**Background**
Small-appliance assemblers have benches where one person holds a part and drives screws into it. Orders change weekly, so fixed automation doesn't pay. They need a dual-arm collaborative robot with two seven-axis arms and stereo vision, complete with its controls, that works at the same bench beside people and moves on when the order ends.

**Goals**
- 60 robots a year, built for no more than €45,000 each.
- Each arm carries 5 kg, tool included, and reaches 800 mm from shoulder to wrist centre. It repeats within ±0.05 mm.
- One hand grips parts up to 30 mm wide and 2 kg. The other drives PH1 screws up to 12 mm long, pressing with 10 to 45 N.
- No cable outside the arms between shoulder and wrist.
- Loads stay up when power fails. A trapped person can be freed without mains.
- The customer can reach an added I/O module without coming near live parts.

**Constraints**
- The bench is 920 mm high and open below.
- Tool interface: ISO 9409-1-50-4-M6.
- Supply: 230 V single phase, 2,900 W at most.
- Mass up to 250 kg; base within 1,200 by 1,100 mm. It passes a doorway 1,100 mm wide and 2,000 mm high, pushed by hand, and can be lifted by crane.
- It must not tip in an emergency stop, nor on a 5 degree ramp while being moved.
- Indoors, 5 to 40 °C. ISO 10218-1 and ISO/TS 15066 apply.
- The maker is a small builder of special machines. It can't pay for hardened tools at this volume, and a few fitters assemble everything at benches.

## Design

**Two arms that try to tip their own stand**

I start with an arm stretched out level. I take the load's centre 100 mm ahead of the flange, and the flange sits 175 mm beyond the wrist centre. At the shoulder the payload asks 5 × 9.81 × 1.075 = 53 N m. The links beyond it, which I estimate at 19 kg centred half a metre out, add 93. So each shoulder axis must hold about 146 N m. The same sum gives about 62 N m at the elbow and 16 at the wrist bend.

A hand pointing down, with gripper and fingers, puts the wrist centre about 414 mm above the bench. With the shoulder axis at 1,430 mm the wrist is then only 96 mm below it, and still reaches 794 mm forward. The cabinet takes 178 mm of that, which leaves about 616 mm over the bench.

Something has to fill the height under the shoulders. A bare column with a separate control cabinet would mean a second thing to roll and heavy leads between the two. I make the cabinet the body instead.

If both shoulder drives stop their arms at the peak rating of 360 N m, 720 N m tips the robot. Feet 600 mm apart would right only 195 × 9.81 × 0.30 = 574 N m, so it could go over. At 800 mm apart they give 765, and I set them 900 by 800. The casters stand inboard of the feet on the same two box beams. In work the robot stands on four screwed feet with rubber pads, because swivelling wheels would let it shift.

Above the platform, four 30 mm square posts carry a shoulder beam. Posts alone would twist by bending, so 1.5 mm steel webs and the 4 mm mounting plate of the cabinet's units tie them into a column. Its lower back stays open for access, which costs some stiffness.

**Fourteen joints from three sizes**

Planetary gearboxes are cheaper, but 3 arc minutes of backlash at 975 mm is 0.85 mm, against the ±0.05 asked. I use hollow strain wave reducers with frameless motors. Each reducer's crossed roller bearing carries the next link.

- J1 and J2: size 32, 160:1. The motor gives 1.9 × 161 × 0.66 = 202 N m for the 146 needed.
- J3, J4 and J5: size 25, 120:1. That is 1.2 × 121 × 0.70 = 102 N m for 62.
- J6 and J7: size 17, 100:1. That is 0.4 × 101 × 0.70 = 28 N m for 16.

One size down fails at the shoulder and at the elbow. J5 needs only about 16 N m, but with a size 25 there the forearm takes the same outer shape as the upper arm.

A spring-applied brake sits on every motor shaft. At the shoulder it holds 2.5 × 161 = 402 N m.

Torque sensors in fourteen joints would feel contact better. The cost aim rules them out, and I sense collisions from motor current. Reducer friction blurs that signal, and I accept it only with two caps beside people: on speed, and on the drive torque beyond what the arm's own load and motion ask. The caps must be worked out from measured friction to keep a blow or a squeeze within ISO/TS 15066, and they cost pace.

At J1, J3 and J5 the next link's collar slips over a hub. Radial screws in clearance holes would leave play, so six dowels carry the torque: at J1, 360 / (6 × 0.084) = 714 N each. Hub and collar are reamed together and stay a pair. One dowel stands 30 degrees off the pitch, so they go together one way only. The price is that neither half can be replaced alone.

**Shapes that sixty a year can pay for**

Milling an upper arm from solid starts with a block of about 25 kg to leave a 4 mm shell, and die casting needs the hardened tools we can't buy. The links are therefore sand cast in A356 round a core and machined only at seats and joint faces. Arm covers, neck and head shells are printed in PA12. The large body shells are vacuum-formed ABS, and the panels are bent sheet steel. Module housings, hubs and flanges are turned from 6061. Shafts are 42CrMo4 with ground journals.

**Hands and head**

The bought gripper presses with 100 N. At a friction of 0.2 two fingers hold 2 × 0.2 × 100 = 40 N, twice the weight of a 2 kg part. That is too little for a moving arm, where the trade asks about four times, so the fingers need rubber pads: at a friction of 0.5 they hold 100 N. Its fingers open to 34 mm, or 31 with pads 1.5 mm thick.

Pressing a screwdriver by arm position alone would make the force depend on tiny position errors. The spindle rides on a sprung slide with 20 mm of travel instead. The spring's rate is about 1.24 N/mm, which gives 12 N at rest and 37 N fully pressed, and the bit follows the screw in. With the bit pointing down, the weight of the moving parts, about 1.4 kg, adds 14 N.

Two cameras 120 mm apart look 20 degrees down at the bench. Two geared servos of 2 N m pan and tilt them. A head of about 1 kg centred 60 mm off the tilt axis needs 0.6 N m.

**Power through the joints, and none when it matters**

An arm draws up to 24 A at 48 V. At 24 V the current and the copper would double, and it all has to pass a 9 mm cable guide at each shoulder joint. Three AWG16 wires a pole carry up to 8 A each, from drive board to drive board as far as J5, and one pair is enough for the wrist. The harness is tied on both sides of each joint, so the twist is taken between the ties. It ends in two plugs at the flange, and the tool adapter comes off freely.

A stop button drops two contactors in series. That cuts the 48 V and also the 24 V that holds the brakes open. To free someone, a selector names one axis and a guarded, sprung switch opens that brake from a battery.

The I/O module sits in a drawer that runs inside a steel tunnel, so its opening leads to nothing live.

**Building and opening it**

The platform and frame are welded separately and bolted together. The shoulder beam and the wired mounting plate follow, then each arm from J1 outward: modules with their harnesses, links and rubber bands. Head, panels and tools come last. Joint modules are built on the bench, and two screws hold each together until it is in its link. For service the bands peel off to show the radial screws, and the dowels have threads for a puller. A 250 by 400 mm hatch opens on breaker, fuses and battery.

**Check against the brief**

- Cost: not costed. Every part must be priced against the €45,000 before release. Castings in place of billet, three joint sizes and no torque sensors serve it.
- Payload: met on motor torque at every axis. The reducers' bearing ratings are still to be confirmed.
- Reach: met, 400 + 400 = 800 mm.
- Repeatability: to be tested.
- Gripping: met for width, 31 mm between the pads; holding 2 kg through a stop is to be tested. Screwdriving: met over a screw's 12 mm, with 12 to 27 N when level and 26 to 41 N with the bit down. Pointing down, the arm must not press the slide in by more than about 15 mm, or the force passes 45 N.
- Cables inside the arms: met.
- Loads held without power: met at every arm axis, with brakes of 402 N m for 146, 302 for 62 and 61 for 16. That the gripper keeps its grip is to be tested. Freeing a person: to be tested, since the boards' firmware must read which axis is meant.
- I/O access: met for reaching the module, not for changing it. With the drawer fully out the module's inner screw stays 11 mm inside the back panel, where no driver gets at it, so the slides need more travel.
- Bench: met, the platform's beams end 180 mm above the floor and pass under it.
- Tool flange: met, four M6 threads and a 6 mm pin on a 50 mm circle, round a 31.5 mm recess.
- Supply: to be tested. 2 × 48 × 24 + 24 × 10.9 = 2,566 W, or about 2,850 W from the mains at 90 % efficiency. That is thin: below 88.5 % it would pass 2,900 W, and the controller must keep both arms to their share.
- Mass: met. I budget 195 kg; the parts may add up to 220, of 250 allowed.
- Base: met, 1,048 of 1,200 mm over the anchor lugs and 962 of 1,100 mm with the casters swung out.
- Doorway: met, 962 mm wide with the arms hanging and the tools turned fore and aft, and about 1,770 mm high. At 3 % rolling resistance a push of 220 × 9.81 × 0.03 = 65 N moves it on the level.
- Crane: met by a 1 t hoist ring for 250 kg at most. How level it hangs is to be tested.
- Tipping in a stop: not met on free feet, to be tested on anchored ones. At 195 kg the weight rights 765 N m against 720 from the drives, but the two shoulder brakes can reach 804, and raised arms also pull high up. Each foot therefore has a lug for an M12 floor anchor. All four must be bolted down before the arms run, at the price of drilling at every new bench, to which the buyer has yet to agree.
- Ramp: I estimate that it tips at 11 degrees with the arms forward. To be tested.
- Heat at 40 °C, the safety functions to ISO 10218-1 and contact forces to ISO/TS 15066: to be tested. The bare bit fails already: 12 N on its 1.2 mm tip is 11 N/mm², where a squeezed hand may take 3 at most. The spindle needs a sprung sleeve round it.

The model below still has bare fingers, a bare bit, short drawer slides, no floor anchors and no caps on speed or torque. All five hold up its release.

design.py (build123d, millimetres) builds the pieces and their assembly, and ends with product, the parts list, where each made piece names the folder of its shop programs. Its other words: bodies: what moves as one, the first standing still; joins: how the copies of a body hold; joints: a tree, each at 0 in the pose drawn; stops: copies that meet at the end of a range; couples: gears, screws, belts and cables; springs: their two ends; order: each copy with the way it comes from, and how far; show: about six seconds of the product at work; yearly: how many are made in a year; spec: the ratings, loads, sizes and flows of such a product; drives: what moves each axis; tools: tool points with their payload; harnesses: wires and cables with their ends, holds and runs, cut to length. Part 1 of 5:

FILE: design.py
"""Dual-arm collaborative robot: two seven-axis arms and a stereo head on a control cabinet with casters.

It faces -x. In a link's own frame X runs along the limb and Z is the axis of its bend joint.
In a joint module's frame Z is the axis, and z = 0 the face of the reducer's output.
"""
import functools
import math
from bisect import bisect
from collections import Counter
from itertools import accumulate
from types import SimpleNamespace
from typing import NamedTuple

from build123d import *


# ---------------------------------------------------------------- axes
SHOULDER_Z = 1430
SHOULDER_Y = 395  # middle of the body to J2
LIMB = 400  # J2 to J4, J4 to J6
BASE_REACH = 310  # foot of the arm base to J2
J1_BACK = 146  # J1's output face, before J2
ROLL_BACK = 150  # J3's and J5's output faces, before J4 and J6
BARREL_Z = 41  # front of the reducer's fixed ring at J2 and J4
J6_Z = 92  # J6's output face
J7_X = 160  # J7's output face
FLANGE_X = 175
POSE = {"L": (33, -36, -22, -51, 8, -92, 32), "R": (-21, 56, -6, 67, 2, 54, -9)}
LIMITS = (180, 110, 180, 115, 180, 110, 180)  # either way from the stretched arm
NECK_X, TILT_Z, PAN = -50, 1675, 12
PAN_LIMIT, TILT_RANGE = 60, (-15, 30)  # up and down

# ---------------------------------------------------------------- threads (ISO 261, ISO 273, ISO 10642)
PITCH = {2.5: 0.45, 3: 0.5, 4: 0.7, 5: 0.8, 6: 1, 8: 1.25, 10: 1.5, 12: 1.75, 16: 2}
TAP_DRILL = {2.5: 2.05, 3: 2.5, 4: 3.3, 5: 4.2, 6: 5, 8: 6.8, 10: 8.5, 12: 10.2, 16: 14}
CLEAR = {2.5: 2.9, 3: 3.4, 4: 4.5, 5: 5.5, 6: 6.6, 8: 9, 10: 11, 12: 13.5, 16: 17.5}
NUTS = {3: (5.5, 2.4), 4: (7, 3.2), 16: (24, 14.8)}  # ISO 4032: across flats, height
SINK = {3: 6.8, 4: 9.1}
PANEL_PITCH = 0.75  # of the bushes of the tool socket and the guiding switch
SUNK = 0.05  # a countersunk head lies so far under the face
SLIP, PLAY = 0.02, 0.07  # play on the radius of a small or bonded seat, and of a large pilot
TIGHT, JOURNAL, TUBE_JOURNAL = 0.01, 0.006, 0.005  # interference on the radius of a pressed pin, and of a bearing's inner ring on a shaft (m5) and a cable tube (k5)
PIN_SLOT = 1  # where a pilot or a first pin locates a piece, the pin that clocks it has so much radial room
SEAM, PANEL_SEAM = 0.4, 1  # gap beside a cover, and between the panels of the body
EDGE_BREAK = 0.3  # on cut edges that a hand meets
PANEL_HOLE = 5.5  # for M4: takes up what bending, forming and welding stray

# ---------------------------------------------------------------- joint modules
# Two motor frames; each has its own bearings, brake, encoders and drive board. A socket is given by its radius, angle and pins.
LARGE = SimpleNamespace(size=76, board="Drive board 76", stator_r=38, gap_r=26, rotor_r=18, housing_r=45, pillar_r=41.5, lead_r=40.5, cup=25, board_r=46,
                        bearing=(30, 42, 7), seal_r=18.5, end_r=14.5, bore_r=11.5, key=3, tube_r=11, tube_bore_r=8.5, tube_bearing=(20, 27, 4),
                        brake_r=35.5, brake_h=14, brake_bolt_r=32, code_r=10.5, output_track=(14, 20), motor_track=(25, 31), guide_r=4.5,
                        sockets={"in": (29, 115, 10), "out": (29, 213, 11), "motor": (23.5, 45, 6), "brake": (29, 163, 2), "encoder": (27, 285, 6)})
SMALL = SimpleNamespace(size=50, board="Drive board 50", stator_r=25, gap_r=16.5, rotor_r=12.5, housing_r=32, pillar_r=28.5, lead_r=29, cup=20, board_r=33,
                        bearing=(20, 32, 7), seal_r=13, end_r=9.5, bore_r=7.5, key=2, tube_r=7, tube_bore_r=5, tube_bearing=(12, 18, 4),
                        brake_r=24, brake_h=10, brake_bolt_r=20.5, code_r=6.5, output_track=(9.5, 13.5), motor_track=(16, 19), guide_r=3,
                        sockets={"in": (19.5, 107, 6), "out": (18, 215, 6), "motor": (18.5, 45, 3), "brake": (19, 159, 2), "encoder": (18.5, 285, 6)})
# J7's board ends the arm's bus: in place of the outlet it has a socket for the tool, and one for the guiding switch.
LAST = SimpleNamespace(**vars(SMALL) | {"board": "End board 50", "sockets": {name: at for name, at in SMALL.sockets.items() if name != "out"} | {"tool": (18, 215, 4), "aux": (18, 325, 2)}})
HOUSING_FLANGE, BRAKE_PLATE, SPIGOT, DIAPHRAGM, BOARD_PILLAR, BOARD = 5, 8, 1.5, (2.5, 3.1), 6, 1.6
CUP_FLOOR, CUP_LAND, CUP_LEG, CUP_ROOT = 4, 2, 18, 4  # the encoder cup: floor, the land behind it, width of a leg, radius beside it
PAD, PAD_PITCH = (24, 6, BOARD_PILLAR - CUP_LAND), 11.6  # thermal pads on the two rows of the bridge's switches
GUIDE_WALL, GUIDE_FOOT, GUIDE_TIE = 1.6, 3, 6
SEAL_W, READER, END_RING, END_BOSS, KEY_L, FLAT = 4, 2, 3, 5, 8, 0.8
END_ROOM, STATOR_ROOM, SEAL_ROOM = 0.3, 0.5, 0.5  # from the brake plate to the rear bearing and to the stator; from the front bearing to the seal
WAVE_Z = (-15, -4.5)
LEADS = {"motor": 45, "brake": 160, "encoder": 285}  # where the leads pass the board's rim
SOCKET_REFS = {"in": "J1", "out": "J2", "tool": "J2", "motor": "J3", "brake": "J4", "encoder": "J5", "aux": "J6"}
LEAD_SLOT, LEAD_SLOT_DEPTH, BOARD_TURN = 9, 7, 45
CLOCKING = (270, 90, 90, 90, 90, 180, 180)  # how each module is turned in its link, for the cables
BOLTS, DOWEL_AT, DOWEL_L, TIE_POST, TIE_H, PLATE_BOLTS_AT, FELT = 8, 90, 8, 20, 15, 75, 2


def module(size, frame, motor_l, height, ring_h, **sizes):
    """A joint module round a hollow strain wave unit, with the heights of its parts."""
    m = SimpleNamespace(size=size, frame=frame, motor_l=motor_l, ring_h=ring_h, back=-height, front=ring_h - height, **sizes)
    m.keeper = min(m.screw, 4)  # two screws that hold the module together off the robot
    m.seat = m.back - HOUSING_FLANGE
    m.seal = m.back + 2 + SEAL_ROOM
    m.stator = m.back - 5.5
    m.rear = m.stator - motor_l - STATOR_ROOM - SPIGOT
    m.shoulder = m.rear + END_ROOM  # of the shaft, for the rear bearing
    m.brake = m.rear - BRAKE_PLATE
    m.cup = m.brake - frame.cup
    m.shaft_end = m.cup + READER + 3.5
    m.board = m.cup - CUP_FLOOR - BOARD_PILLAR
    return m


# rated: motor torque x (ratio + 1) x efficiency, which is 0.66 at 160:1 and 0.7 below
M32 = module(32, LARGE, 40, 42, 26, ring_r=71, ring_bolt_r=66, pilot_r=57, out_r=55, out_bolt_r=50, flex_r=41, screw=5, web=7, ratio=160, rated=200, peak=360, speed=100)
M25 = module(25, LARGE, 26, 34, 21, ring_r=55, ring_bolt_r=51, pilot_r=44, out_r=42.5, out_bolt_r=38.5, flex_r=32, screw=4, web=7, ratio=120, rated=100, peak=190, speed=140)
M17 = module(17, SMALL, 24, 26, 16, ring_r=40, ring_bolt_r=37, pilot_r=30, out_r=30, out_bolt_r=27, flex_r=21.5, screw=3, web=6, ratio=100, rated=28, peak=70, speed=200)
MODULES = (M32, M32, M25, M25, M25, M17, SimpleNamespace(**vars(M17) | {"frame": LAST}))
SEAT_RING, SEAT_PILOT = 11, 4  # the ring in a casting that a module is screwed to

# A roll joint: the next link's collar slips over a hub. Each has six undersize holes; on the bench the radial screws hold the two together
# while these are opened and reamed through both, and from then on they are a pair. The dowels carry torque and tilt without play;
# one stands off the pitch, so that the pair goes together again only as it was reamed. A rubber band hides them all
ROLL32 = SimpleNamespace(m=M32, r=95, hub_r=84, band=11, screw=4, length=20, dowel=6)
ROLL25 = SimpleNamespace(m=M25, r=69, hub_r=58, band=8.6, screw=3, length=16, dowel=5)
ROLL_DOWELS, ROLL_DOWEL_L, ROLL_DOWEL_DEPTH, ROLL_DOWEL_Z, PAIRING_STOCK = (0, 60, 120, 180, 240, 330), 18, 20, 1, 1
ROLL_SCREWS, HUB_H, BAND, COLLAR_LAND, JOINT_GAP = 12, 10, 2, 0.2, 0.6

# ---------------------------------------------------------------- links
# Rows: x, half width, keel, crown, fullness below and above (2 is an ellipse), height of the widest line.
WALL, COVER_WALL, RIM = 4, 2.5, 6
SHOULDER_ROWS = ((0, 83, -112, 90, 4, 6, -22), (-20, 83, -111, 90, 3.8, 5.5, -21), (-70, 84, -104, 93, 2.6, 3, -8), (-102, 86, -98, 94, 2.1, 2.3, -2),
                 (-136, 95, -95, 95, 2, 2, 0), (-154, 95, -95, 95, 2, 2, 0))
ELBOW_ROWS = ((0, 80, -96, 70, 4, 6, -24), (-20, 80, -96, 70, 4, 5.5, -23), (-80, 75, -85, 70, 2.8, 3, -10), (-130, 69, -69, 69, 2, 2, 0), (-157, 69, -69, 69, 2, 2, 0))
PADDLE_ROWS = ((0, 80, -30, 99, 2.5, 10, 40), (22, 79, -36, 99, 2.5, 10, 38), (105, 70, -66, 97, 2.2, 6, 8), (150, 75, -77, 93, 2.1, 3.1, -4),
               (195, 77, -78, 81, 2, 2.2, -2), (225, 73, -73, 73, 2, 2, 0), (247, 69, -69, 69, 2, 2, 0))
FORK_ROWS = ((0, 62, 0, 127, 2.5, 11, 80), (-20, 62, -10, 127, 2.5, 11, 75), (-62, 60, -50, 124, 2.2, 7, 40), (-98, 64, -67, 108, 2, 3.6, 10),
             (-122, 68, -69, 86, 2, 2.3, 0), (-143, 69, -69, 70, 2, 2, 0), (-157, 69, -69, 69, 2, 2, 0))
WRIST_ROWS = ((0, 59, -91, 100, 2.4, 8, -25), (15, 59, -90, 100, 2.4, 8, -25), (60, 59, -79, 84, 2.4, 4.5, -14), (100, 57, -62, 62, 2.1, 2.3, 0),
              (126, 55, -55, 55, 2, 2, 0), (157, 55, -55, 55, 2, 2, 0))
# A barrel link: barrel radius; the collar's face and its bulge; the ridge between them; the belly cover's joint face and end.
SHOULDER = SimpleNamespace(rows=SHOULDER_ROWS, m=M32, roll=ROLL32, back=J1_BACK, r=78, face=101, bulge=190, ridge=39, belly=-68, belly_end=-104, port=None)
ELBOW = SimpleNamespace(rows=ELBOW_ROWS, m=M25, roll=ROLL25, back=ROLL_BACK, r=71, face=104, bulge=110, ridge=40, belly=-52, belly_end=-104, port=(-21, 68, 10))
ROOF_FALL, NECK_Z, BEND_BAND = 0.7, 47, 7
BELLY_OPENING, BELLY_SCREWS = (54, -30), ((40, 47), (40, -47), (-70, 46), (-70, -46))
# A paddle: underside, back of its tube, the bulge of that back, throat radius, lean.
PADDLE_THROAT = (49, 99, 170, 22, 14)
FORK_THROAT = (89, -76, 110, 22, 26)
PADDLE_PAD, FORK_PAD, PAD_H, EDGE = 72, 54, 1.4, 5  # the faced pad over the barrel; the rounded edge
LID_Z, LID_END, LID_OPENING, LID_SCREWS = 87, 158, (57, 78), ((70, 55), (70, -55))
LIP_PLAY = 2  # the cover's lip in the opening, which is left as cast; its posts and the milled pocket locate it
PADDLE_PORT = (192, 75, 20)
DISC_R, DISC_Z, DISC_TOP, DISC_OPENING, DISC_SCREW_R, BADGE = 53, 122, 127, 36, 43, (24, 80, 1.2)
WRIST_NECK = (56, 87)  # radius over the band, top
CAP_Z, CAP_SLOPE, CAP_END, CAP_SCREW = 26, 20, 100, (35, 59, 26)  # the cap's joint face falls toward the flange
CAP_CLIPS = (52, -2), 21  # bosses for cable clips: x and z on the cap's sides, z at its back
NOSE_BAND, NOSE_END = (131, 139), 154
TOOL_R, ADAPTER_H = 43, 25
ISO_BOLT_R, ISO_RECESS, ISO_PIN, ISO_PIN_DEPTH = 25, 31.5, 6, 6.5  # ISO 9409-1-50-4-M6
ADAPTER_SLOT_DEPTH = 6.3  # its floor keeps the flange's pin in
SWITCH_AT, ADAPTER_PORTS_Z = 32, 11  # the guiding switch, in degrees from the tool socket
BASE_FOOT, BASE_FOOT_R = (230, 198, 12), 97
BASE_BOLTS = [(sx * x, sy * y) for x, y in ((105, 36), (70, 87)) for sx in (1, -1) for sy in (1, -1)]
BASE_PILOT_R, BASE_WAY_R = 50, 47  # J1's drive board comes out through it

# ---------------------------------------------------------------- body
# Rows of the yoke: z, half width, back, front, fullness behind and before, widest line.
YOKE_ROWS = ((1312, 232, -133, 152, 3, 3, 0), (1380, 262, -149, 173, 3, 3, 0), (1445, 274, -155, 179, 3, 3, 0), (1505, 272, -155, 177, 3, 3, 0), (1550, 264, -152, 171, 3, 3, 0))
YOKE_Z, YOKE_TOP, YOKE_END, YOKE_DRAFT, YOKE_EDGES, YOKE_WALL = 1336, 1543, 225, 3, (20, 10), 3
YOKE_SCREWS, YOKE_PILLAR = [(x, z) for x in (92, -92) for z in (-58, 68)], 120
ARM_HOLE_R, ARM_GAP = 98, 62
# The vents fall toward the arm's hole and end short of it: row, and x of both ends.
VENT, VENT_X, VENT_PITCH, VENT_SLANT = 3, -110, 18, 40
VENTS = ((-4, -109, -99), (-3, -116, -101), (-2, -119, -97), (-1, -119, -101), (0, -119, -103), (1, -119, -103), (2, -119, -100), (3, -116, -95), (4, -107, -89), (6, -80, -72))
COWL, COWL_RUN = (-146, 124, 137, 105, 45), (52, 16, 34)  # front, back, half width, corner radii; how far front, back and sides lean in
COWL_Z, COWL_WALL, COWL_PILLAR, COWL_SCREWS = 1531, 2.6, 35, ((50, 60), (50, -60))
EYE_X, EYE_BOSS = 40, 38
# Outlines of the panels: front, back, half width, radius of the front's crown, corner radii before and behind.
TORSO, CROWN_ANGLE = (-146, 124, 135, 380, 48, 30), 14
CABINET = (-178, 185, 170, 480, 60, 40)
TORSO_Z, CABINET_Z, PANEL = (960, 1340), (201, 890), 1.5
WAIST_ROWS = ((882, 1.02), (905, 0.96), (932, 0.64), (958, 0.4), (975, 0.365), (1004, 0.32))  # z, share of the way from torso to cabinet
WAIST_Z, WAIST_WALL, WAIST_PILLAR, WAIST_SCREW_X, WAIST_SCREW_Z, TORSO_SCREW_Z = (891, 1000), 2.6, 10, -10, 975, 1305
POST, POST_WALL, POST_X, SEAM_SCREW = 30, 4, 70, 7
LACING, LACING_Y = 12, 88  # the bars that the cables are tied to
POST_Y = TORSO[2] - PANEL - POST / 2
CABINET_SEAM_X, DECK_NOTCH, CABLE_WAY = 120, 91.5, 130
FLOOR_Z, ROOF_Z, DECK_Z = (200, 212), (875, 885), (1322, 1330)
BLOCK, BLOCK_WALL = (230, 2 * (SHOULDER_Y - BASE_REACH), 200), 15  # the shoulder beam
COWL_TOP = SHOULDER_Z + BLOCK[2] / 2 + COWL_PILLAR + COWL_WALL
BLOCK_BOLTS = [(x, y) for x in (-100, 100) for y in (-50, 50)]
SEAT, SEAT_WINDOW, SEAT_BOLTS = (440, 340, 20), (200, 190), [(x, y) for x in (-120, 135) for y in (-120, 120)]
BEAM, BEAM_Y, CASTER_X, FOOT_X, CASTER_H = (960, 80, 50, 5), 400, 320, 450, 130  # a wheel swivels 8 clear of its foot
CROSS_BEAM, CROSS_BEAM_X, WELD_VENT = (2 * BEAM_Y - BEAM[1], 50, 50, 5), 190, 6
FOOT_R, FOOT_PAD, FOOT_PLATE, ANCHOR_X = 40, 3, 8, 58  # each foot has a lug for an M12 floor anchor
THREAD_BLOCK = (170, 40, 20)
BACKPLATE_X, BACKPLATE_Z, BACKPLATE = -POST_X - POST / 2, (300, 870), 4
# Shear webs close the posts to a column: welded at the sides and the torso's back, bolted in front like the mounting plate
SIDE_WEB_H, SIDE_WEBS_Z, TORSO_WEB_Z, WEB_WINDOWS, WEB_SCREWS = 322, (216, 549, 995), (890, 1310), ((60, 70), (130, 70)), 6
# Earth screws of the mounting plate: from the inlet, to both drive supplies, to the frame, to the logic supply, to 0 V
EARTH_AT = ((90, 365), (75, 385), (60, 405), (60, 345), (45, 740), (-45, 746))
DRAWER, DRAWER_SHEET, DRAWER_Z, DRAWER_TRAVEL, SLIDE_Y, GRIP, GRIP_Z = (220, 150, 60), 3, 222, 120, 50, (80, 11), 42
# The drawer runs in a steel tunnel from panel to panel, so that its opening leads to nothing live
GUARD_X, GUARD_Y, GUARD_TOP, GUARD_FOOT, GUARD_FOOT_END, GROMMET_AT, GROMMET_HOLE = (-165, 182.5), 80, 290, 20, 50, (60, 55), 14
# Earth bonds: the stud on each steel panel, and its screw in the frame
BONDS = {"Torso front": ((TORSO[0] + PANEL, 0, 1010, "+x"), (-105, 0, ROOF_Z[1])), "Torso back": ((TORSO[1] - PANEL, 0, 1010, "-x"), (98, 0, ROOF_Z[1])),
         "Cabinet front": ((-10, CABINET[2] - PANEL, 310, "-y"), (-10, CABINET[2] - 15, FLOOR_Z[1])), "Cabinet back": ((CABINET[1] - PANEL, -118, 320, "-x"), (105, -100, FLOOR_Z[1])),
         "Drawer": ((10, -20, DRAWER_Z + DRAWER_SHEET, "+z"), (-70, 0, FLOOR_Z[1])), "Service hatch": ((CABINET[1], 0, 720, "-x"), (160, 130, FLOOR_Z[1]))}
FRAME_EARTHS, STUD_FLANGE, STUD_L = [(105, 135, FLOOR_Z[1]), *(screw for _, screw in BONDS.values())], 0.8, 10
EXPANSION, EXPANSION_X = (70, 90, 32), 105
# The cabinet's back stays on, with the fans, which blow in, and a row of sockets and the main switch. Above them a hatch without devices
# opens on breaker, fuses, battery and terminals, and lets the air out
FAN, FAN_BOLTS, FAN_Y, FAN_Z, AIR_SLOT, AIR_PITCH, DEVICES_Z = 92, 82.5, 55, 345, (70, 5), 10, 440
INLET_AT, MAIN_SWITCH_AT, *SAFETY_SOCKETS_AT, SERVICE_AT = ((y, DEVICES_Z) for y in (-95, -30, 20, 55, 100))
HATCH, HATCH_Z, HATCH_LAP, HATCH_PITCH, OUTLET_Z, CLINCH_HOLE = (250, 400), 680, 20, 165, 800, 5.4
INLET_BOLTS, STATION_AT, STATION, STATION_PITCH = 42, (65, 660), (72, 120, 56), 54
STOP_Z, RELEASE_Z, RELEASE_GUARD = 1200, 1080, (30, 30, 1.5)  # the guard's radius, height and wall
SELECTOR_AT, RELEASE_AT = (-40, RELEASE_Z), (40, RELEASE_Z)
POT_MAGNET = (42, 9)  # under the stop station
DEVICE_HOLE, CONTACT_BLOCK = 22.3, 48  # IEC 60947-5-1
RAILS_Z, RAIL_L = (680, 810), 200  # EN 60715 top-hat rails; the logic supply has 28 of air below it and the open column above
# Cabinet units: width, height, depth; then y and z of each copy
SCREWED_UNITS = {"Drive supply": ((41, 295, 127), (-80, 462), (-33, 462)), "Main board": ((48, 170, 130), (22, 400)),
                 "Hard disk": ((20, 100, 75), (1, 563)), "Brake battery": ((40, 100, 100), (36, 563)), "Brake module": ((40, 180, 110), (78, 520))}
RAIL_UNITS = {name: (size, *((y, RAILS_Z[rail]) for y in across)) for name, size, rail, *across in (
    ("Circuit breaker", (35, 85, 70), 0, -82), ("Safety relay", (45, 95, 90), 0, -41), ("Contactor", (45, 77, 86), 0, 5, 51), ("Inrush limiter", (25, 80, 86), 0, 87),
    ("Terminal block", (50, 90, 45), 1, -75), ("Fuse block", (42, 90, 60), 1, -28), ("Communication module", (45, 90, 70), 1, 17), ("Logic supply", (48, 124, 127), 1, 72))}

# ---------------------------------------------------------------- head: rows along the face's normal
HOOD_ROWS = ((0, 118, -68, 76, 5, 3.6, 0), (20, 121, -78, 80, 5, 3.6, 0), (48, 120, -84, 78, 5, 3.6, 0), (116, 110, -80, 62, 5, 3.6, 0))
FACE_ROWS = ((-12, 104, -61, 60, 5.6, 3.6, -4), (-7, 110, -64, 68, 5.3, 3.6, -2), (0, 114, -66, 72, 5, 3.6, 0))
FACE_AT, FACE_LEAN, HOOD_BACK, HOOD_RAKE = (-72, 0, 18), 27, 84, 21
WINDOW, WINDOW_Z = (184, 46, 2), -25
MOUTH, MOUTH_Z, BROW_SCREWS = (58, 9, 1.2), -54.5, (42, 62)
HOOD_OPENING, NECK_SLOT, HOOK_ROOT = (200, 104), (-20, 52), 8
NECK_R, NECK_FLARE, CHIN = 42, 6, 186
VISOR_R, VISOR_W = 50, 60  # the neck's dome, which keeps the hood's slot shut when the head nods
PAN_CABLE_X = NECK_X - 40
SERVO_R, SERVO_H, SERVO_BORE_R, HORN_BOLT_R, SERVO_BOLT_R, BRACKET, BRACKET_W, TILT_ARM = 25, 42, 7, 13, 19, 5, 40, 8
BRACKET_TOE, NECK_FLOOR, NECK_SCREWS = -30, 3, ((12, -22), (-12, -22))
CAMERA_Y, CAMERA_Z, CAMERA_BAR, BAR_X, BAR_Z = 60, 6, (184, 44, 4), -46, 27
CAMERA_PITCH = 20  # the cameras look down through the window, which leaves them 29 degrees more below their axis

# ---------------------------------------------------------------- tools: Z out of the flange, X up
GRIPPER, JAW_Y, JAW_STROKE, FINGER = (56, 86, 130), 25, (-13, 4), (22, 80)
PINION_R = 6
TOOL_PLATE, SPRING_BLOCK = (-100, 60, 86, 8), (40, 45, 45)
# The spindle rides on a sprung slide: the arm presses the bit on, and the spring follows the screw in with 12 to 37 N.
FEED, SLIDE_T, FEED_SPRING = 20, 10, SimpleNamespace(wire=1, outer=9, coils=16, free=55, fitted=45)
RAIL, RAIL_PITCH, CARRIAGE, CARRIAGE_BOLTS, CARRIAGE_X = (110, 15, 10), 40, (59, 32, 16), 25, -55  # miniature guide, size 15
FEED_ROD = 6  # ISO 7379
TOOL_BOLTS, TOOL_DOWEL, ADAPTER_ROOM_R = (36, 10), 4, 18
SPINDLE_Z, SPINDLE_R, NOSE_R, SPINDLE_X = 185, 23, 16, (-185, -55, 145)
CLAMP_X, CLAMP_H, CLAMP_SLIT = -158, 16, 2
BIT_FLATS, CHUCK_FLATS = 6.3, 6.45  # a 1/4 inch hexagon and its socket (ISO 1173)

# ================================================================ features
ON_BASE, UNDER = (Align.CENTER, Align.CENTER, Align.MIN), (Align.CENTER, Align.CENTER, Align.MAX)
FLIP, ALONG, UPRIGHT = Rot(180, 0, 0), Rot(0, 90, 0), Rot(0, -90, 0)
FACING = {"+x": Location(Plane.YZ), "-x": Rot(0, 0, 180) * Location(Plane.YZ), "-y": Rot(90, 0, 0), "+y": Rot(-90, 0, 0), "+z": Location(), "-z": FLIP}


class Holes(NamedTuple):
    """Like holes; the z of each mouth points out of the piece. kind: drill, ream or tap (through); blind (tapped, with a deeper core hole) or socket (blind and reamed)."""
    mouths: list
    d: float
    depth: float
    kind: str = "drill"
    sink: float = 0
    counterbore: tuple = ()
    fine: float = 0  # the pitch of a fine thread

    @property
    def core(self):
        return round(self.d - self.fine + 0.01, 1) if self.fine else TAP_DRILL[self.d]

    def at(self, place):
        return self._replace(mouths=[place * p for p in self.mouths])


def mouths(way, *points):
    return [Pos(*p) * FACING[way] for p in points]


def both_sides(*points):
    return [p for x, y, z in points for p in (Pos(x, y, z) * FACING["+y"], Pos(x, -y, z) * FACING["-y"])]


def circle(r, count, z, start=0, way="+z"):
    return [Rot(0, 0, start + 360 * k / count) * Pos(r, 0, z) * FACING[way] for k in range(count)]


def chamfered(points):
    """A profile's corners (r, z); a third number breaks that corner."""
    out = []
    for before, p, after in zip(points[-1:] + points[:-1], points, points[1:] + points[:1]):
        out += [tuple(p[i] + (q[i] - p[i]) * p[2] / math.dist(p[:2], q[:2]) for i in (0, 1)) for q in (before, after)] if len(p) > 2 else [p]
    return out


def outline(points, plane=Plane.XY):
    """A sketch through corners; a third number rounds that corner."""
    with BuildSketch(plane) as sketch:
        with BuildLine():
            Polyline(*[p[:2] for p in points], close=True)
        make_face()
        for p in (p for p in points if len(p) > 2):
            fillet(sketch.vertices().sort_by_distance((p[0], p[1], 0))[0], p[2])
    return sketch.sketch


def turned(points, rounded=False):
    with BuildPart() as part:
        revolve(outline(points if rounded else chamfered(points), Plane.XZ), Axis.Z)
    return part.part


def tube(inner, outer, z0, z1):
    return turned([(inner, z0), (outer, z0), (outer, z1), (inner, z1)])


def prism(sketch, z0, z1):
    with BuildPart() as part:
        extrude(Pos(0, 0, z0) * sketch, z1 - z0, dir=(0, 0, 1))
    return part.part


def block(x, y, z, r=0):
    """A block between pairs of coordinates, its upright edges rounded by r."""
    return prism(outline([(x[i], y[k], r)[:3 if r else 2] for i, k in ((0, 0), (1, 0), (1, 1), (0, 1))]), *z)


def about(size, middle=0):
    return middle - size / 2, middle + size / 2


def oblong(r, x0, x1):
    with BuildSketch() as sketch:
        with Locations(((x0 + x1) / 2, 0)):
            SlotCenterToCenter(abs(x1 - x0), 2 * r)
    return sketch.sketch


def panel_shape(width, height, r, middle=0):
    with BuildSketch() as sketch:
        with Locations((0, middle)):
            RectangleRounded(width, height, r)
    return sketch.sketch


def cut(*shapes):
    for shape in shapes:
        add(shape, mode=Mode.SUBTRACT)


def drill(patterns):
    for h in patterns.values() if isinstance(patterns, dict) else patterns:
        r = h.d / 2
        mouth, floor = [(r, 0)], [(0, -h.depth)]
        if h.sink:
            mouth = [(h.sink / 2, 0), (r, r - h.sink / 2)]
        if h.counterbore:
            mouth = [(h.counterbore[0] / 2, 0), (h.counterbore[0] / 2, -h.counterbore[1]), (r, -h.counterbore[1])]
        if h.kind == "blind":
            core, deep = h.core / 2, h.depth + 3 * (h.fine or PITCH[h.d])
            floor = [(core, -h.depth), (core, -deep), (0, -deep - 0.6 * core)]
        if h.kind == "socket":
            floor = [(0, -h.depth - 0.6 * r)]
        bit = turned([(0, 0), *mouth, (r, -h.depth), *floor])
        with Locations(*h.mouths):
            cut(bit)


# ================================================================ sculpted bodies
def flank(x, half, keel, crown, below, above, widest, side=1):
    """One side of a row's section, from keel to crown."""
    fine, spans = [], 18
    for k in range(401):
        across, up = math.sin(k * math.pi / 400) * (0 < k < 400), -math.cos(k * math.pi / 400)
        power, reach = (2 / above, crown - widest) if up > 0 else (2 / below, keel - widest)
        fine.append((x, side * half * across ** power, widest + reach * abs(up) ** power))
    run = [0, *accumulate(map(math.dist, fine, fine[1:]))]
    spots = [(bisect(run, s := run[-1] * k / spans) - 1, s) for k in range(1, spans)]
    points = [fine[0], *([a + (b - a) * (s - run[i]) / (run[i + 1] - run[i]) for a, b in zip(fine[i], fine[i + 1])] for i, s in spots), fine[-1]]
    ways = [Vector(0, way * side * run[-1] / spans, 0) for way in (1, -1)]
    return Edge.make_spline([Vector(*p) for p in points], ways, parameters=list(range(spans + 1)), scale=False)


def even(rows, count=18):
    """Rows at even steps, on curves that pass through the given ones and never overshoot them."""
    steps = [abs(b[0] - a[0]) for a, b in zip(rows, rows[1:])]
    rates = [[(v - u) / h for u, v in zip(a, b)] for a, b, h in zip(rows, rows[1:], steps)]
    slopes = [rates[0], *([2 * p * q / (p + q) if p * q > 0 else 0 for p, q in zip(a, b)] for a, b in zip(rates, rates[1:])), rates[-1]]
    out = []
    for i in range(count):
        s, k = i * sum(steps) / (count - 1), 0
        while k < len(steps) - 1 and s > steps[k]:
            s, k = s - steps[k], k + 1
        t, h = s / steps[k], steps[k]
        out.append([(1 + 2 * t) * (1 - t) ** 2 * a + t * (1 - t) ** 2 * h * p + t * t * (3 - 2 * t) * b + t * t * (t - 1) * h * q
                    for a, b, p, q in zip(rows[k], rows[k + 1], slopes[k], slopes[k + 1])])
    return out


def inset(rows, wall):
    """The rows of the room behind a wall."""
    out = []
    for k, (x, half, keel, crown, below, above, widest) in enumerate(rows):
        a, b = rows[max(k - 1, 0)], rows[min(k + 1, len(rows) - 1)]
        side, low, high = (wall * math.hypot(1, (b[i] - a[i]) / (b[0] - a[0])) for i in (1, 2, 3))
        fullness = [1 / (0.5 - math.log2((half * 2 ** (0.5 - 1 / n) - wall) / (half - wall))) for n in (below, above)]
        out.append((x, half - side, keel + low, crown - high, *fullness, widest))
    return out


@functools.cache
def lofted(rows, wall=0):
    return Solid.make_loft([Wire([flank(*row), flank(*row, side=-1)]) for row in inset(even(rows), wall)])


@functools.cache
def hull(rows, wall=0):
    """A link's body: lofted from x = 0, where it is closed by turning the first section about the bend axis."""
    nose = Face.revolve(flank(*inset(even(rows), wall)[0], side=1 if rows[-1][0] > 0 else -1), 180, Axis.Z)
    return Solid(Shell([nose, *[f for f in lofted(rows, wall).faces() if abs(f.center().X) > 0.01]]))


def sheer(solid):
    """The edges where sculpted faces meet plain ones, but for those of a square end."""
    sculpted = [f for f in solid.faces() if f.geom_type in (GeomType.BSPLINE, GeomType.REVOLUTION)]
    return [e for e in solid.edges() if sum(e in f.edges() for f in sculpted) == 1 and e.bounding_box().size.X > 0.5]


# ================================================================ joint modules
def ring_bolts(m, z):
    return circle(m.ring_bolt_r, BOLTS, z, 180 / BOLTS)


def keeper_bolts(m, z):
    return circle(m.ring_bolt_r, 2, z)


def plate_bolts(f, z):
    return circle(f.pillar_r, 3, z, PLATE_BOLTS_AT, "-z")


def output_bolts(m, z):
    return circle(m.out_bolt_r, BOLTS, z, 180 / BOLTS)


def output_holes(m, top=0):
    """In whatever is screwed to a reducer's output: the bolt circle, and the press fit of the dowel."""
    top = top or m.web
    return {"bolts": Holes(output_bolts(m, top), CLEAR[m.screw], top, counterbore=(6, top - m.web) if top > m.web else ()),
            "dowel": Holes(circle(m.out_bolt_r, 1, top, DOWEL_AT), m.screw - 2 * TIGHT, top, "ream")}


def tie_post(m, toward):
    return Holes(circle(m.flex_r - 3, 1, m.web, toward), 3, m.web, "tap")


def lead_slot(f, z0, z1):
    return Rot(0, 0, LEADS["motor"]) * prism(oblong(LEAD_SLOT / 2, f.stator_r - 1, f.housing_r + 5), z0, z1)


def housing_profile(m):
    """Its spigot centres the reducer's rigid outer ring, and stays 1 mm clear of the diaphragm."""
    f, b = m.frame, m.back
    journal, seat, width = f.bearing[0] / 2, f.bearing[1] / 2 + SLIP, f.bearing[2]
    pilot, nose, bore = m.pilot_r - SLIP, seat + 2.5, f.stator_r + SLIP
    return [(journal + 1, b + 8), (nose, b + 8, 0.5), (nose, b + SPIGOT), (pilot, b + SPIGOT, 0.3), (pilot, b), (m.ring_r, b, 0.3), (m.ring_r, m.seat, 0.5), (f.housing_r, m.seat),
            (f.housing_r, m.rear, 0.5), (bore, m.rear, 0.5), (bore, m.stator), (bore - 2, m.stator), (bore - 2, b + 2 - width), (seat, b + 2 - width, 0.5),
            (seat, b + 2), (f.seal_r, b + 2, 0.5), (f.seal_r, m.seal + SEAL_W), (journal + 1, m.seal + SEAL_W)]


def housing_holes(m):
    return {"bolts": Holes(ring_bolts(m, m.back), CLEAR[m.screw], HOUSING_FLANGE), "keepers": Holes(keeper_bolts(m, m.back), m.keeper, HOUSING_FLANGE, "tap"),
            "plate": Holes(plate_bolts(m.frame, m.rear), 3, 7.5, "blind")}


def make_motor_housing(m):
    with BuildPart() as part:
        revolve(outline(chamfered(housing_profile(m)), Plane.XZ), Axis.Z)
        cut(lead_slot(m.frame, m.rear, m.rear + LEAD_SLOT_DEPTH))
        drill(housing_holes(m))
    return part.part


def shaft_profile(m, stock=0):
    f = m.frame
    journal, front = f.bearing[0] / 2 + JOURNAL + stock, m.back + 2 - f.bearing[2]
    return [(f.bore_r, WAVE_Z[1]), (f.end_r, WAVE_Z[1], 0.3), (f.end_r, WAVE_Z[0]), (journal, WAVE_Z[0], 0.2), (journal, front), (journal + 1.5, front), (journal + 1.5, front - 1),
            (f.rotor_r, front - 1, 0.3), (f.rotor_r, m.shoulder + 1, 0.3), (journal + 1.5, m.shoulder + 1), (journal + 1.5, m.shoulder), (journal, m.shoulder),
            (journal, m.brake, 0.2), (f.end_r, m.brake), (f.end_r, m.shaft_end, 0.3), (f.bore_r, m.shaft_end)]


def key_place(f):
    """The floor of the keyway under the wave generator (DIN 6885)."""
    return Pos(f.end_r - 0.6 * f.key, 0, sum(WAVE_Z) / 2) * ALONG


def make_key(f):
    return prism(oblong(f.key / 2, *about(KEY_L - f.key)), 0, f.key)


def make_motor_shaft(m):
    f = m.frame
    with BuildPart() as part:
        revolve(outline(chamfered(shaft_profile(m)), Plane.XZ), Axis.Z)
        cut(key_place(f) * make_key(f))
        cut(block((f.end_r - FLAT, f.end_r + 1), about(20), (m.shaft_end - 1, m.brake - 1)))  # drives the brake hub
    return part.part


def brake_plate_profile(f):
    seat, width, rim = f.bearing[1] / 2 + SLIP, f.bearing[2], SPIGOT - BRAKE_PLATE
    return [(seat, 0, 0.5), (f.stator_r - 2, 0), (f.stator_r - 2, SPIGOT), (f.stator_r, SPIGOT, 0.4), (f.stator_r, 0), (f.housing_r, 0, 0.3), (f.housing_r, rim, 0.3),
            (f.stator_r, rim), (f.stator_r, -BRAKE_PLATE, 0.3), (seat - 2.5, -BRAKE_PLATE), (seat - 2.5, -width), (seat, -width)]


def brake_bolts(f, z):
    return circle(f.brake_bolt_r, 3, z, 90, "-z")


def brake_plate_holes(f):
    rim = BRAKE_PLATE - SPIGOT
    return {"housing": Holes(plate_bolts(f, -rim), CLEAR[3], rim), "cup": Holes(cup_bolts(f, -rim), 3, rim, "tap"),
            "brake": Holes(brake_bolts(f, -BRAKE_PLATE), 3, BRAKE_PLATE, "tap")}


def make_brake_plate(f):
    with BuildPart() as part:
        revolve(outline(chamfered(brake_plate_profile(f)), Plane.XZ), Axis.Z)
        cut(lead_slot(f, -BRAKE_PLATE, 2))
        drill(brake_plate_holes(f))
    return part.part


def leg_angle(f):
    """Each leg of the cup has a pillar of the board on one side of its middle, and its own screw on the other."""
    return -math.degrees(math.asin(CUP_LEG / 4 / f.pillar_r))


def cup_bolts(f, z):
    return circle(f.pillar_r, 3, z, 2 * leg_angle(f), "-z")


def board_pillars(f, z):
    return circle(f.pillar_r, 3, z, way="-z")


def reader_bolts(f, z):
    return circle(f.stator_r - 3, 3, z, leg_angle(f))


def cup_profile(f):
    bore, top, land, back = f.stator_r + SLIP, f.cup + SPIGOT, f.stator_r - CUP_ROOT - 1, -CUP_FLOOR - CUP_LAND
    seat, width = f.tube_bearing[1] / 2 + SLIP, f.tube_bearing[2] + 0.5  # the outer ring floats, so that the cup lifts off
    return [(bore, top, 0.3), (f.housing_r, top, 0.3), (f.housing_r, -CUP_FLOOR, 0.3), (land, -CUP_FLOOR), (land, back, 0.3),
            (seat - 1, back), (seat - 1, -width), (seat, -width), (seat, 0, 0.4), (bore, 0)]


def cup_outline(f):
    with BuildSketch() as sketch:
        Circle(f.stator_r - CUP_ROOT)
        with PolarLocations(f.housing_r, 3, leg_angle(f)):
            Rectangle(f.housing_r, CUP_LEG)
        fillet(sketch.vertices().sort_by_distance((0, 0, 0))[:6], CUP_ROOT + 0.2)
    return sketch.sketch


def cup_holes(f):
    return {"bolts": Holes(cup_bolts(f, -CUP_FLOOR), CLEAR[3], CUP_FLOOR + f.cup + SPIGOT), "pillars": Holes(board_pillars(f, -CUP_FLOOR), 3, 7.5, "blind"),
            "reader": Holes([p * FLIP for p in reader_bolts(f, -CUP_FLOOR)], 2.5, CUP_FLOOR, "tap")}


def make_encoder_cup(f):
    """Centred on the brake plate, it centres the read head and the tube's bearing, and leads the board's heat into the housing."""
    with BuildPart() as part:
        revolve(outline(chamfered(cup_profile(f)), Plane.XZ), Axis.Z)
        extrude(cup_outline(f), 2 * f.cup, both=True, mode=Mode.INTERSECT)
        drill(cup_holes(f))
    return part.part


def guide_hole_r(f):
    return f.guide_r + GUIDE_WALL + 0.2


def make_cable_guide(f):
    """A bush in the drive board, held by one of its screws. The bus is tied to its horn, on the axis and clear of the turning tube."""
    r, head = f.guide_r + GUIDE_WALL, -2 * GUIDE_TIE + GUIDE_FOOT
    with BuildPart() as part:
        add(prism(oblong(3.5, r + 2.5, f.pillar_r), -GUIDE_FOOT, 0))
        add(turned([(f.guide_r, 5, 0.6), (r, 5, 0.6), (r, 0), (r + 1.5, 0), (r + 1.5, -GUIDE_FOOT), (f.guide_r, -GUIDE_FOOT, 0.8)], rounded=True))
        add(block((f.guide_r, r + 1.2), about(4), (head, -1), 1))
        add(block((f.guide_r, r + 2.5), about(7), (head - 2, head), 1))
        drill([Holes(board_pillars(f, -GUIDE_FOOT)[:1], CLEAR[3], GUIDE_FOOT)])
    return part.part


def cable_tube_profile(m):
    """Its tail steps down to the seat of the code ring, then to the bearing's journal."""
    f = m.frame
    end, seat, journal = f.tube_bearing[0] / 2 - SLIP, f.code_r - SLIP, f.tube_bearing[0] / 2 + TUBE_JOURNAL
    tail, shoulder = m.cup - f.tube_bearing[2], m.shaft_end - 0.5
    return [(f.tube_bore_r, END_BOSS, 0.4), (end, END_BOSS, 0.3), (end, -END_RING), (f.tube_r, -END_RING), (f.tube_r, shoulder),
            (seat, shoulder), (seat, m.cup), (journal, m.cup), (journal, tail, 0.3), (f.tube_bore_r, tail, 0.4)]


def make_cable_tube(m):
    with BuildPart() as part:
        revolve(outline(chamfered(cable_tube_profile(m)), Plane.XZ), Axis.Z)
    return part.part


def end_ring_profile(m):
    bore = m.frame.tube_bearing[0] / 2 + SLIP
    return [(bore, END_BOSS), (m.frame.tube_r + 2, END_BOSS, 0.5), (m.frame.tube_r + 2, 0), (m.flex_r + 2, 0), (m.flex_r + 2, -END_RING, 0.4), (bore, -END_RING, 0.4)]


def make_end_ring(m):
    with BuildPart() as part:
        revolve(outline(chamfered(end_ring_profile(m)), Plane.XZ), Axis.Z)
    return part.part


def collar_end(roll):
    return -roll.band / 2 - COLLAR_LAND


def hub_profile(roll):
    m, r, end = roll.m, roll.hub_r - PLAY, collar_end(roll)
    dish, bore = roll.hub_r - 10, m.frame.tube_r + 4
    return [(bore, m.web, 0.5), (dish, m.web), (dish, HUB_H, 0.5), (r, HUB_H, 1), (r, end, 0.3), (m.out_r + PLAY, end, 0.5), (m.out_r + PLAY, 0), (bore, 0, 0.5)]


def roll_dowels(r):
    return [p for angle in ROLL_DOWELS for p in circle(r, 1, ROLL_DOWEL_Z, angle, "+x")]


def paired_holes(roll):
    """The dowels' holes, through the collar and into the hub."""
    return Holes(roll_dowels(roll.r - BAND), roll.dowel, ROLL_DOWEL_DEPTH, "socket")


def hub_holes(roll):
    thread = roll.length - (roll.r - BAND - roll.hub_r) + 1.5
    return {**output_holes(roll.m), "down": tie_post(roll.m, 12), "up": tie_post(roll.m, 192),
            "collar": Holes(circle(roll.hub_r, ROLL_SCREWS, 0, 15, "+x"), roll.screw, thread, "blind"),
            "collar dowels": Holes(roll_dowels(roll.hub_r), roll.dowel, ROLL_DOWEL_DEPTH - (roll.r - BAND - roll.hub_r), "socket")}


def make_output_hub(roll):
    with BuildPart() as part:
        revolve(outline(chamfered(hub_profile(roll)), Plane.XZ), Axis.Z)
        drill(hub_holes(roll))
    return part.part


FLANGE_H = FLANGE_X - J7_X


def tool_flange_profile():
    skirt = NOSE_END + JOINT_GAP - J7_X
    return [(11, FLANGE_H - 6, 0.5), (ISO_RECESS / 2, FLANGE_H - 6), (ISO_RECESS / 2, FLANGE_H, 0.5), (TOOL_R, FLANGE_H, 1), (TOOL_R, skirt, 0.5),
            (M17.out_r + SLIP, skirt, 0.5), (M17.out_r + SLIP, 0), (11, 0, 0.5)]


def tool_flange_holes():
    return {**output_holes(M17, FLANGE_H), "tool": Holes(circle(ISO_BOLT_R, 4, FLANGE_H, 45), 6, FLANGE_H, "tap"),
            "pin": Holes(circle(ISO_BOLT_R, 1, FLANGE_H), ISO_PIN, ISO_PIN_DEPTH, "ream")}  # H7; blind, with a flat floor for the pin


def make_tool_flange():
    with BuildPart() as part:
        revolve(outline(chamfered(tool_flange_profile()), Plane.XZ), Axis.Z)
        drill(tool_flange_holes())
    return part.part


def board_outline(f):
    with BuildSketch() as sketch:
        Circle(f.board_r)
        Circle(guide_hole_r(f), mode=Mode.SUBTRACT)
        with Locations(*[Rot(0, 0, a + BOARD_TURN) * Pos(f.board_r + 1, 0) for a in LEADS.values()]):
            RectangleRounded(2 * (f.board_r - f.lead_r) + 6, 10, 2, mode=Mode.SUBTRACT)
    return sketch.sketch


def socket_nets(f, name):
    """Pin by pin. A JST VH contact bears 10 A: the large board has three for each pole of the bus, and two for each phase."""
    poles, phases = (f.sockets["in"][2] - 4) // 2, f.sockets["motor"][2] // 3
    inlet = ["+48V"] * poles + ["GND"] * poles + ["+24V_SAFE", "CANH", "CANL", "RELEASE"]
    return {"in": inlet, "out": ["+48V_FUSED"] * (f is LARGE) + inlet, "tool": ["TOOL_A", "TOOL_B", "GND", "+48V_FUSED"],
            "motor": ["PHASE_" + p for p in "UVW" for _ in range(phases)], "brake": ["BRAKE_FEED", "BRAKE"],
            "encoder": ["+3V3", "GND", "ENC_A", "ENC_B", "ENC_CLK", "ENC_DATA"], "aux": ["GUIDE", "GND"]}[name]


def make_drive_board(f):
    """Its sockets stand on the underside, away from the motor."""
    with BuildPart() as part:
        extrude(board_outline(f), BOARD)
        drill([Holes(circle(f.pillar_r, 3, BOARD, BOARD_TURN), 3.2, BOARD)])
    return part.part


# ---- bought parts of a module
def raceway(m, r):
    middle = m.back + m.ring_h / 2 + 1
    return [(r, middle - 3), (r + 3, middle), (r, middle + 3)]


def make_flexspline(m):
    """The flexible hat with the outer ring of the crossed roller bearing."""
    behind, before = (m.back + z for z in DIAPHRAGM)
    with BuildPart() as part:
        add(turned([(m.flex_r - 0.6, -4), (m.flex_r, -4), (m.flex_r, before), (m.out_r + 0.05, before), *raceway(m, m.out_r + 0.05), (m.out_r + 0.05, m.front),
                    (m.ring_r, m.front), (m.ring_r, m.back), (m.pilot_r, m.back, 0.3), (m.pilot_r, behind), (m.flex_r - 0.6, behind)]))
        drill([Holes(ring_bolts(m, m.front), CLEAR[m.screw], m.ring_h), Holes(keeper_bolts(m, m.front), CLEAR[m.keeper], m.ring_h)])
    return part.part


def spline_threads(m):
    return Holes(output_bolts(m, 0), m.screw, 11, "tap")


def make_circular_spline(m):
    """The rigid ring, which is the inner ring of the crossed roller bearing. The dowel slips into it (H7/h8), and stays off the hole's floor."""
    with BuildPart() as part:
        add(turned([(m.flex_r + 0.05, m.back + 4.5), (m.out_r, m.back + 4.5), *raceway(m, m.out_r), (m.out_r, 0, 0.5), (m.flex_r + 2 + SLIP, 0),
                    (m.flex_r + 2 + SLIP, -END_RING), (m.flex_r + 0.05, -END_RING)]))
        drill([spline_threads(m), Holes(circle(m.out_bolt_r, 1, 0, DOWEL_AT), m.screw + SLIP, DOWEL_L / 2 + 1)])
    return part.part


def make_wave_generator(m):
    f = m.frame
    with BuildPart() as part:
        add(tube(f.end_r + SLIP, m.flex_r - 0.65, *WAVE_Z))
        cut(block((0, f.end_r + 0.4 * f.key + 0.2), about(f.key), WAVE_Z))
    return part.part


def lead_lug(f, name, inner, z0, z1):
    return Rot(0, 0, LEADS[name]) * block((inner, f.lead_r + 2), about(LEAD_SLOT - 0.4), (z0, z1))


def make_stator(m):
    f = m.frame
    with BuildPart() as part:
        add(turned([(f.gap_r, 0), (f.stator_r, 0, 0.5), (f.stator_r, -m.motor_l), (f.gap_r, -m.motor_l)]))
        add(lead_lug(f, "motor", f.stator_r - 2, -m.motor_l, 4 - m.motor_l))
    return part.part


def make_rotor(m):
    return tube(m.frame.rotor_r + SLIP, m.frame.gap_r - 0.5, 3 - m.motor_l, -3)


def make_brake(f):
    with BuildPart() as part:
        add(turned([(f.end_r + 3.5, 0), (f.brake_r, 0), (f.brake_r, -f.brake_h), (f.end_r + 3.5, -f.brake_h), (f.end_r + 3.5, -3.6),
                    (f.brake_bolt_r - 2.5, -3.6), (f.brake_bolt_r - 2.5, -1.4), (f.end_r + 3.5, -1.4)]))
        add(lead_lug(f, "brake", f.brake_r - 2, -f.brake_h, 4 - f.brake_h))
        drill([Holes(brake_bolts(f, -f.brake_h), CLEAR[3], f.brake_h)])
    return part.part


def make_brake_disc(f):
    with BuildPart() as part:
        add(turned([(0, -1.5), (f.brake_bolt_r - 3, -1.5), (f.brake_bolt_r - 3, -3.5), (f.end_r + 3, -3.5), (f.end_r + 3, -8), (0, -8)]))
        cut(tube(0, f.end_r + SLIP, -9, 0) & block((-20, f.end_r - FLAT + SLIP), about(40), (-9, 0)))
    return part.part


def make_motor_code_ring(f):
    """Dished, so that its track lies outside the output's."""
    inner, outer = f.motor_track
    return turned([(f.end_r + SLIP, 3, 0.3), (f.end_r + 3, 3), (f.end_r + 3, 1), (outer, 1), (outer, -3), (inner, -3), (inner, -0.6), (f.end_r - 0.8, -0.6), (f.end_r - 0.8, 0), (f.end_r + SLIP, 0)])


def make_output_code_ring(f):
    (inner, outer), bore, hub = f.output_track, f.code_r + SLIP, f.end_r - 1.4
    return turned([(bore, -0.5, 0.4), (hub, -0.5), (hub, -1.2), (outer, -1.2), (outer, -3), (inner, -3), (inner, -2.5), (bore + 1.4, -2.5), (bore + 1.4, -5), (bore, -5)])


def make_encoder_reader(f):
    with BuildPart() as part:
        add(tube(f.tube_bearing[1] / 2 + 0.25, f.stator_r, 0, READER))
        add(lead_lug(f, "encoder", f.stator_r - 2, 0, READER))
        drill([Holes(reader_bolts(f, READER), CLEAR[2.5], READER)])
    return part.part


def make_thermal_pad():
    return block(about(PAD[1]), about(PAD[0]), (0, PAD[2]))

def make_pull_dowel(d):
    """DIN 7979, m6; its thread takes the puller."""
    r, core = d / 2 + JOURNAL, TAP_DRILL[d - 2] / 2
    return turned([(0, -ROLL_DOWEL_L), (r, -ROLL_DOWEL_L, 0.6), (r, 0, 0.3), (core, 0, 0.3), (core, -7), (0, -7)])


def make_diamond_pin():
    """Its head bears on two lands of 0.5 across y, and is relieved along x."""
    r, middle = M17.screw / 2, DOWEL_L / 2
    with BuildPart() as part:
        add(make_fastener(f"ISO2338 {M17.screw}x{DOWEL_L}"))
        with BuildSketch(Plane.XY.offset(middle)):
            Circle(2 * r)
            Polygon((0.8 * r, 0), (0, 1.25 * r), (-0.8 * r, 0), (0, -1.25 * r), mode=Mode.SUBTRACT)
        extrude(amount=middle, mode=Mode.SUBTRACT)
    return part.part


def make_tie_post():
    """The cable tie lies in its groove."""
    with BuildPart() as part:
        with BuildSketch():
            RegularPolygon(2.5, 6, major_radius=False, rotation=30)
        extrude(amount=TIE_POST)
        Cylinder(1.5, 6, align=UNDER)
        cut(tube(1.7, 4, *about(4, TIE_H)))
    return part.part


def make_shaft_seal(f):
    return turned([(f.bearing[0] / 2, 0), (f.seal_r, 0), (f.seal_r, SEAL_W, 0.4), (f.bearing[0] / 2 + 1, SEAL_W), (f.bearing[0] / 2, 1)])


def make_felt_ring(f):
    """The shaft's end squeezes it by a quarter, so that no grease creeps along the cable tube."""
    return tube(f.tube_r, f.end_r, -END_RING - FELT, -END_RING)


def make_bearing_ring(sizes, inner):
    bore, outside, width = sizes[0] / 2, sizes[1] / 2, sizes[2]
    split = bore + 0.32 * (outside - bore)
    if inner:
        return turned([(bore, 0, 0.3), (split, 0), (split, width), (bore, width, 0.3)])
    return turned([(split + 0.05, 0), (outside, 0, 0.3), (outside, width, 0.3), (split + 0.05, width)])


def make_pillar(length, stud, d=3):
    """A hexagon spacer with a stud at one end and a thread in the other."""
    with BuildPart() as part:
        with BuildSketch():
            RegularPolygon({3: 5, 4: 7}[d] / 2, 6, major_radius=False, rotation=30)
        extrude(amount=length)
        Cylinder(d / 2, stud, align=UNDER)
        drill([pillar_thread(length, d)])
    return part.part


def pillar_thread(length, d):
    return Holes([Pos(0, 0, length)], d, min(length - 1.8, 9), "tap")


def make_fastener(name):
    """A standard screw or dowel by its name, such as ISO4762 M4x16."""
    standard, size = name.split()
    d, length = map(float, size.lstrip("M").split("x"))
    if standard == "ISO2338":
        return turned([(0, 0), (d / 2, 0, 0.1 * d), (d / 2, length, 0.1 * d), (0, length)])
    cap = {2.5: 4.5, 3: 5.5, 4: 7, 5: 8.5, 6: 10, 8: 13, 10: 16}.get(d, 5.5) / 2
    head = {"ISO4762": [(d / 2, 0), (cap, 0), (cap, d, 0.1 * d)], "ISO7380": [(d / 2, 0), (0.95 * d, 0), (0.95 * d, 0.08 * d), (0.75 * d, 0.36 * d), (0.39 * d, 0.55 * d)],
            "ISO10642": [(d / 2, -0.62 * d), (1.12 * d, 0)], "TAPPING": [(d / 2, 0), (cap, 0), (cap, 2.4, 1)]}[standard]
    with BuildPart() as part:
        add(turned([(0, -length), (d / 2, -length, 0.12 * d), *head, (0, head[-1][1])]))
        with BuildSketch(Plane.XY.offset(head[-1][1])):
            RegularPolygon(0.31 * d, 6, major_radius=False)
        extrude(amount=-0.4 * d, mode=Mode.SUBTRACT)
    return part.part


# ================================================================ links
# Each link is a cored sand casting: its body less its room, then machined.
def bend_place(m):
    return Pos(0, 0, BARREL_Z - m.front)


def roll_place(x):
    return Pos(x, 0, 0) * ALONG


J6_PLACE, J7_PLACE, LIMB_ROLL = Pos(0, 0, J6_Z), roll_place(J7_X), roll_place(LIMB - ROLL_BACK)
BASE_PLACE = Pos(0, 0, BASE_REACH - J1_BACK)


def seat_ring(m, outer=120):
    return tube(m.frame.housing_r, outer, m.seat - SEAT_RING, m.seat + SEAT_PILOT)


def seat_bore(m):
    clear, pilot = m.frame.housing_r + 2, m.ring_r + PLAY
    return turned([(0, m.seat - SEAT_RING - 1), (clear, m.seat - SEAT_RING - 1), (clear, m.seat), (pilot, m.seat), (pilot, 5), (0, 5)])


def seat_holes(m, place):
    return Holes(ring_bolts(m, m.seat), m.screw, SEAT_RING, "tap").at(place)


def collar_ring(roll):
    return tube(roll.hub_r - 2.5, 120, -20, HUB_H + WALL)


def collar_cuts(roll):
    """The collar's end face, its bore for the hub and its rebate for the band."""
    end = collar_end(roll)
    return turned([(0, HUB_H), (roll.hub_r, HUB_H), (roll.hub_r, end, 0.5), (roll.r - BAND, end), (roll.r - BAND, roll.band / 2), (120, roll.band / 2), (120, -20), (0, -20)])


def collar_holes(roll, place):
    wall = roll.r - roll.hub_r
    return {"collar": Holes(circle(roll.r - BAND, ROLL_SCREWS, 0, 15, "+x"), CLEAR[roll.screw], wall, sink=SINK[roll.screw]).at(place),
            "collar dowels": Holes(roll_dowels(roll.r - BAND), roll.dowel, wall, "ream").at(place)}


def side_boss(at, r, depth):
    return Pos(*at) * FACING["+y" if at[1] > 0 else "-y"] * tube(0, r, -depth, 5)


def port_holes(at, sides=1):
    """A thread for the user's cable clips, closed by a screw."""
    return Holes(both_sides((at[0], at[1] + 2, at[2]))[:sides], 4, 13, ("tap", "blind")[sides - 1], counterbore=(8, 5))


# ---- arm base, z from its foot
BASE_NOSE = BASE_REACH - J1_BACK + collar_end(ROLL32) - JOINT_GAP


def base_body():
    with BuildPart() as part:
        add(block(about(BASE_FOOT[0]), about(BASE_FOOT[1]), (0, BASE_FOOT[2]), 24))
        add(turned([(0, -4), (BASE_PILOT_R - PLAY, -4, 0.5), (BASE_PILOT_R - PLAY, 1), (BASE_FOOT_R, 1), (BASE_FOOT_R, BASE_FOOT[2]), (ROLL32.r - 1, BASE_NOSE), (0, BASE_NOSE)]))
    return part.part


def base_room():
    seat, wall = BASE_PLACE.position.Z + M32.seat, ROLL32.r - 6
    ring = [(wall, seat - SEAT_RING, 3), (LARGE.housing_r, seat - SEAT_RING), (LARGE.housing_r, seat + SEAT_PILOT), (wall, seat + SEAT_PILOT, 3)]
    return turned([(0, -6), (BASE_WAY_R, -6), (BASE_WAY_R, 9), (BASE_FOOT_R - 6, 9, 8), *ring, (wall - 1, BASE_NOSE + 2), (0, BASE_NOSE + 2)], rounded=True)


def base_holes():
    top = BASE_FOOT[2]
    return {"bolts": Holes(mouths("+z", *[(x, y, top) for x, y in BASE_BOLTS]), CLEAR[8], top),
            "yoke": Holes(mouths("+z", *[(x, y, top) for x, y in YOKE_SCREWS]), 4, top, "tap"), "seat": seat_holes(M32, BASE_PLACE)}


def make_arm_base():
    with BuildPart() as part:
        add(base_body())
        cut(base_room(), BASE_PLACE * seat_bore(M32))
        drill(base_holes())
    return part.part


# ---- shoulder and elbow: a collar, and a barrel on a boat-shaped hull
def barrel_body(link, wall=0):
    """The hull, scooped out between barrel and collar so that the paddle can swing."""
    r = link.r - 1.5 * wall
    with BuildPart() as scoop:
        add(block((-170, 110), about(240), (-40, 120)))
        cut(Rot(0, 0, 180) * turned([(0, -50), (link.r + 42 - 1.3 * wall, -50), (r, 2, 16), (r, NECK_Z + 2), (0, NECK_Z + 2)], rounded=True))
        cut(Pos(-link.face - link.bulge, 0) * tube(0, link.bulge - wall, -130, 130))
        ridge = link.ridge - 1.2 * wall
        extrude(outline([(-130, ridge - 130 * ROOF_FALL), (0, ridge, 70), (130, ridge - 130 * ROOF_FALL), (130, -90), (-130, -90)], Plane.YZ.offset(-10)), -170, mode=Mode.SUBTRACT)
    with BuildPart() as part:
        add(hull(link.rows, wall))
        cut(scoop.part)
    return part.part


def belly(link, gap=0):
    """Where the belly cover lies."""
    return block((link.belly_end + gap, 120), about(240), (-130, link.belly))


def belly_opening(link, less=0):
    return prism(oblong(BELLY_OPENING[0] - less, 0, BELLY_OPENING[1]), link.belly - 1, link.belly + RIM + 1)


def barrel_room(link):
    with BuildPart() as part:
        add(barrel_body(link, WALL))
        cut(bend_place(link.m) * seat_ring(link.m, link.r + 3), roll_place(-link.back) * collar_ring(link.roll))
        cut(Pos(-WALL, 0, RIM) * belly(link))
    return part.part


def barrel_holes(link):
    holes = {"seat": seat_holes(link.m, bend_place(link.m)), **collar_holes(link.roll, roll_place(-link.back)),
             "cover": Holes(mouths("-z", *[(x, y, link.belly) for x, y in BELLY_SCREWS]), 3, RIM, "tap")}
    return {**holes, "port": port_holes(link.port, 2)} if link.port else holes


def make_barrel_link(link):
    with BuildPart() as part:
        add(barrel_body(link))
        cut(belly(link), barrel_room(link), belly_opening(link))
        cut(bend_place(link.m) * seat_bore(link.m), roll_place(-link.back) * collar_cuts(link.roll), neck_cuts(link.r, NECK_Z))
        drill(barrel_holes(link))
    return part.part


def neck_cuts(r, top):
    """A barrel's end face and the rebate for its band."""
    return turned([(0, top), (r - BAND, top), (r - BAND, top - BEND_BAND), (r + 14, top - BEND_BAND), (r + 14, top + 20), (0, top + 20)])


def belly_cover_holes(link):
    return Holes(mouths("-z", *[(x, y, link.belly - 50) for x, y in BELLY_SCREWS]), CLEAR[3], 50, counterbore=(6.5, 46))
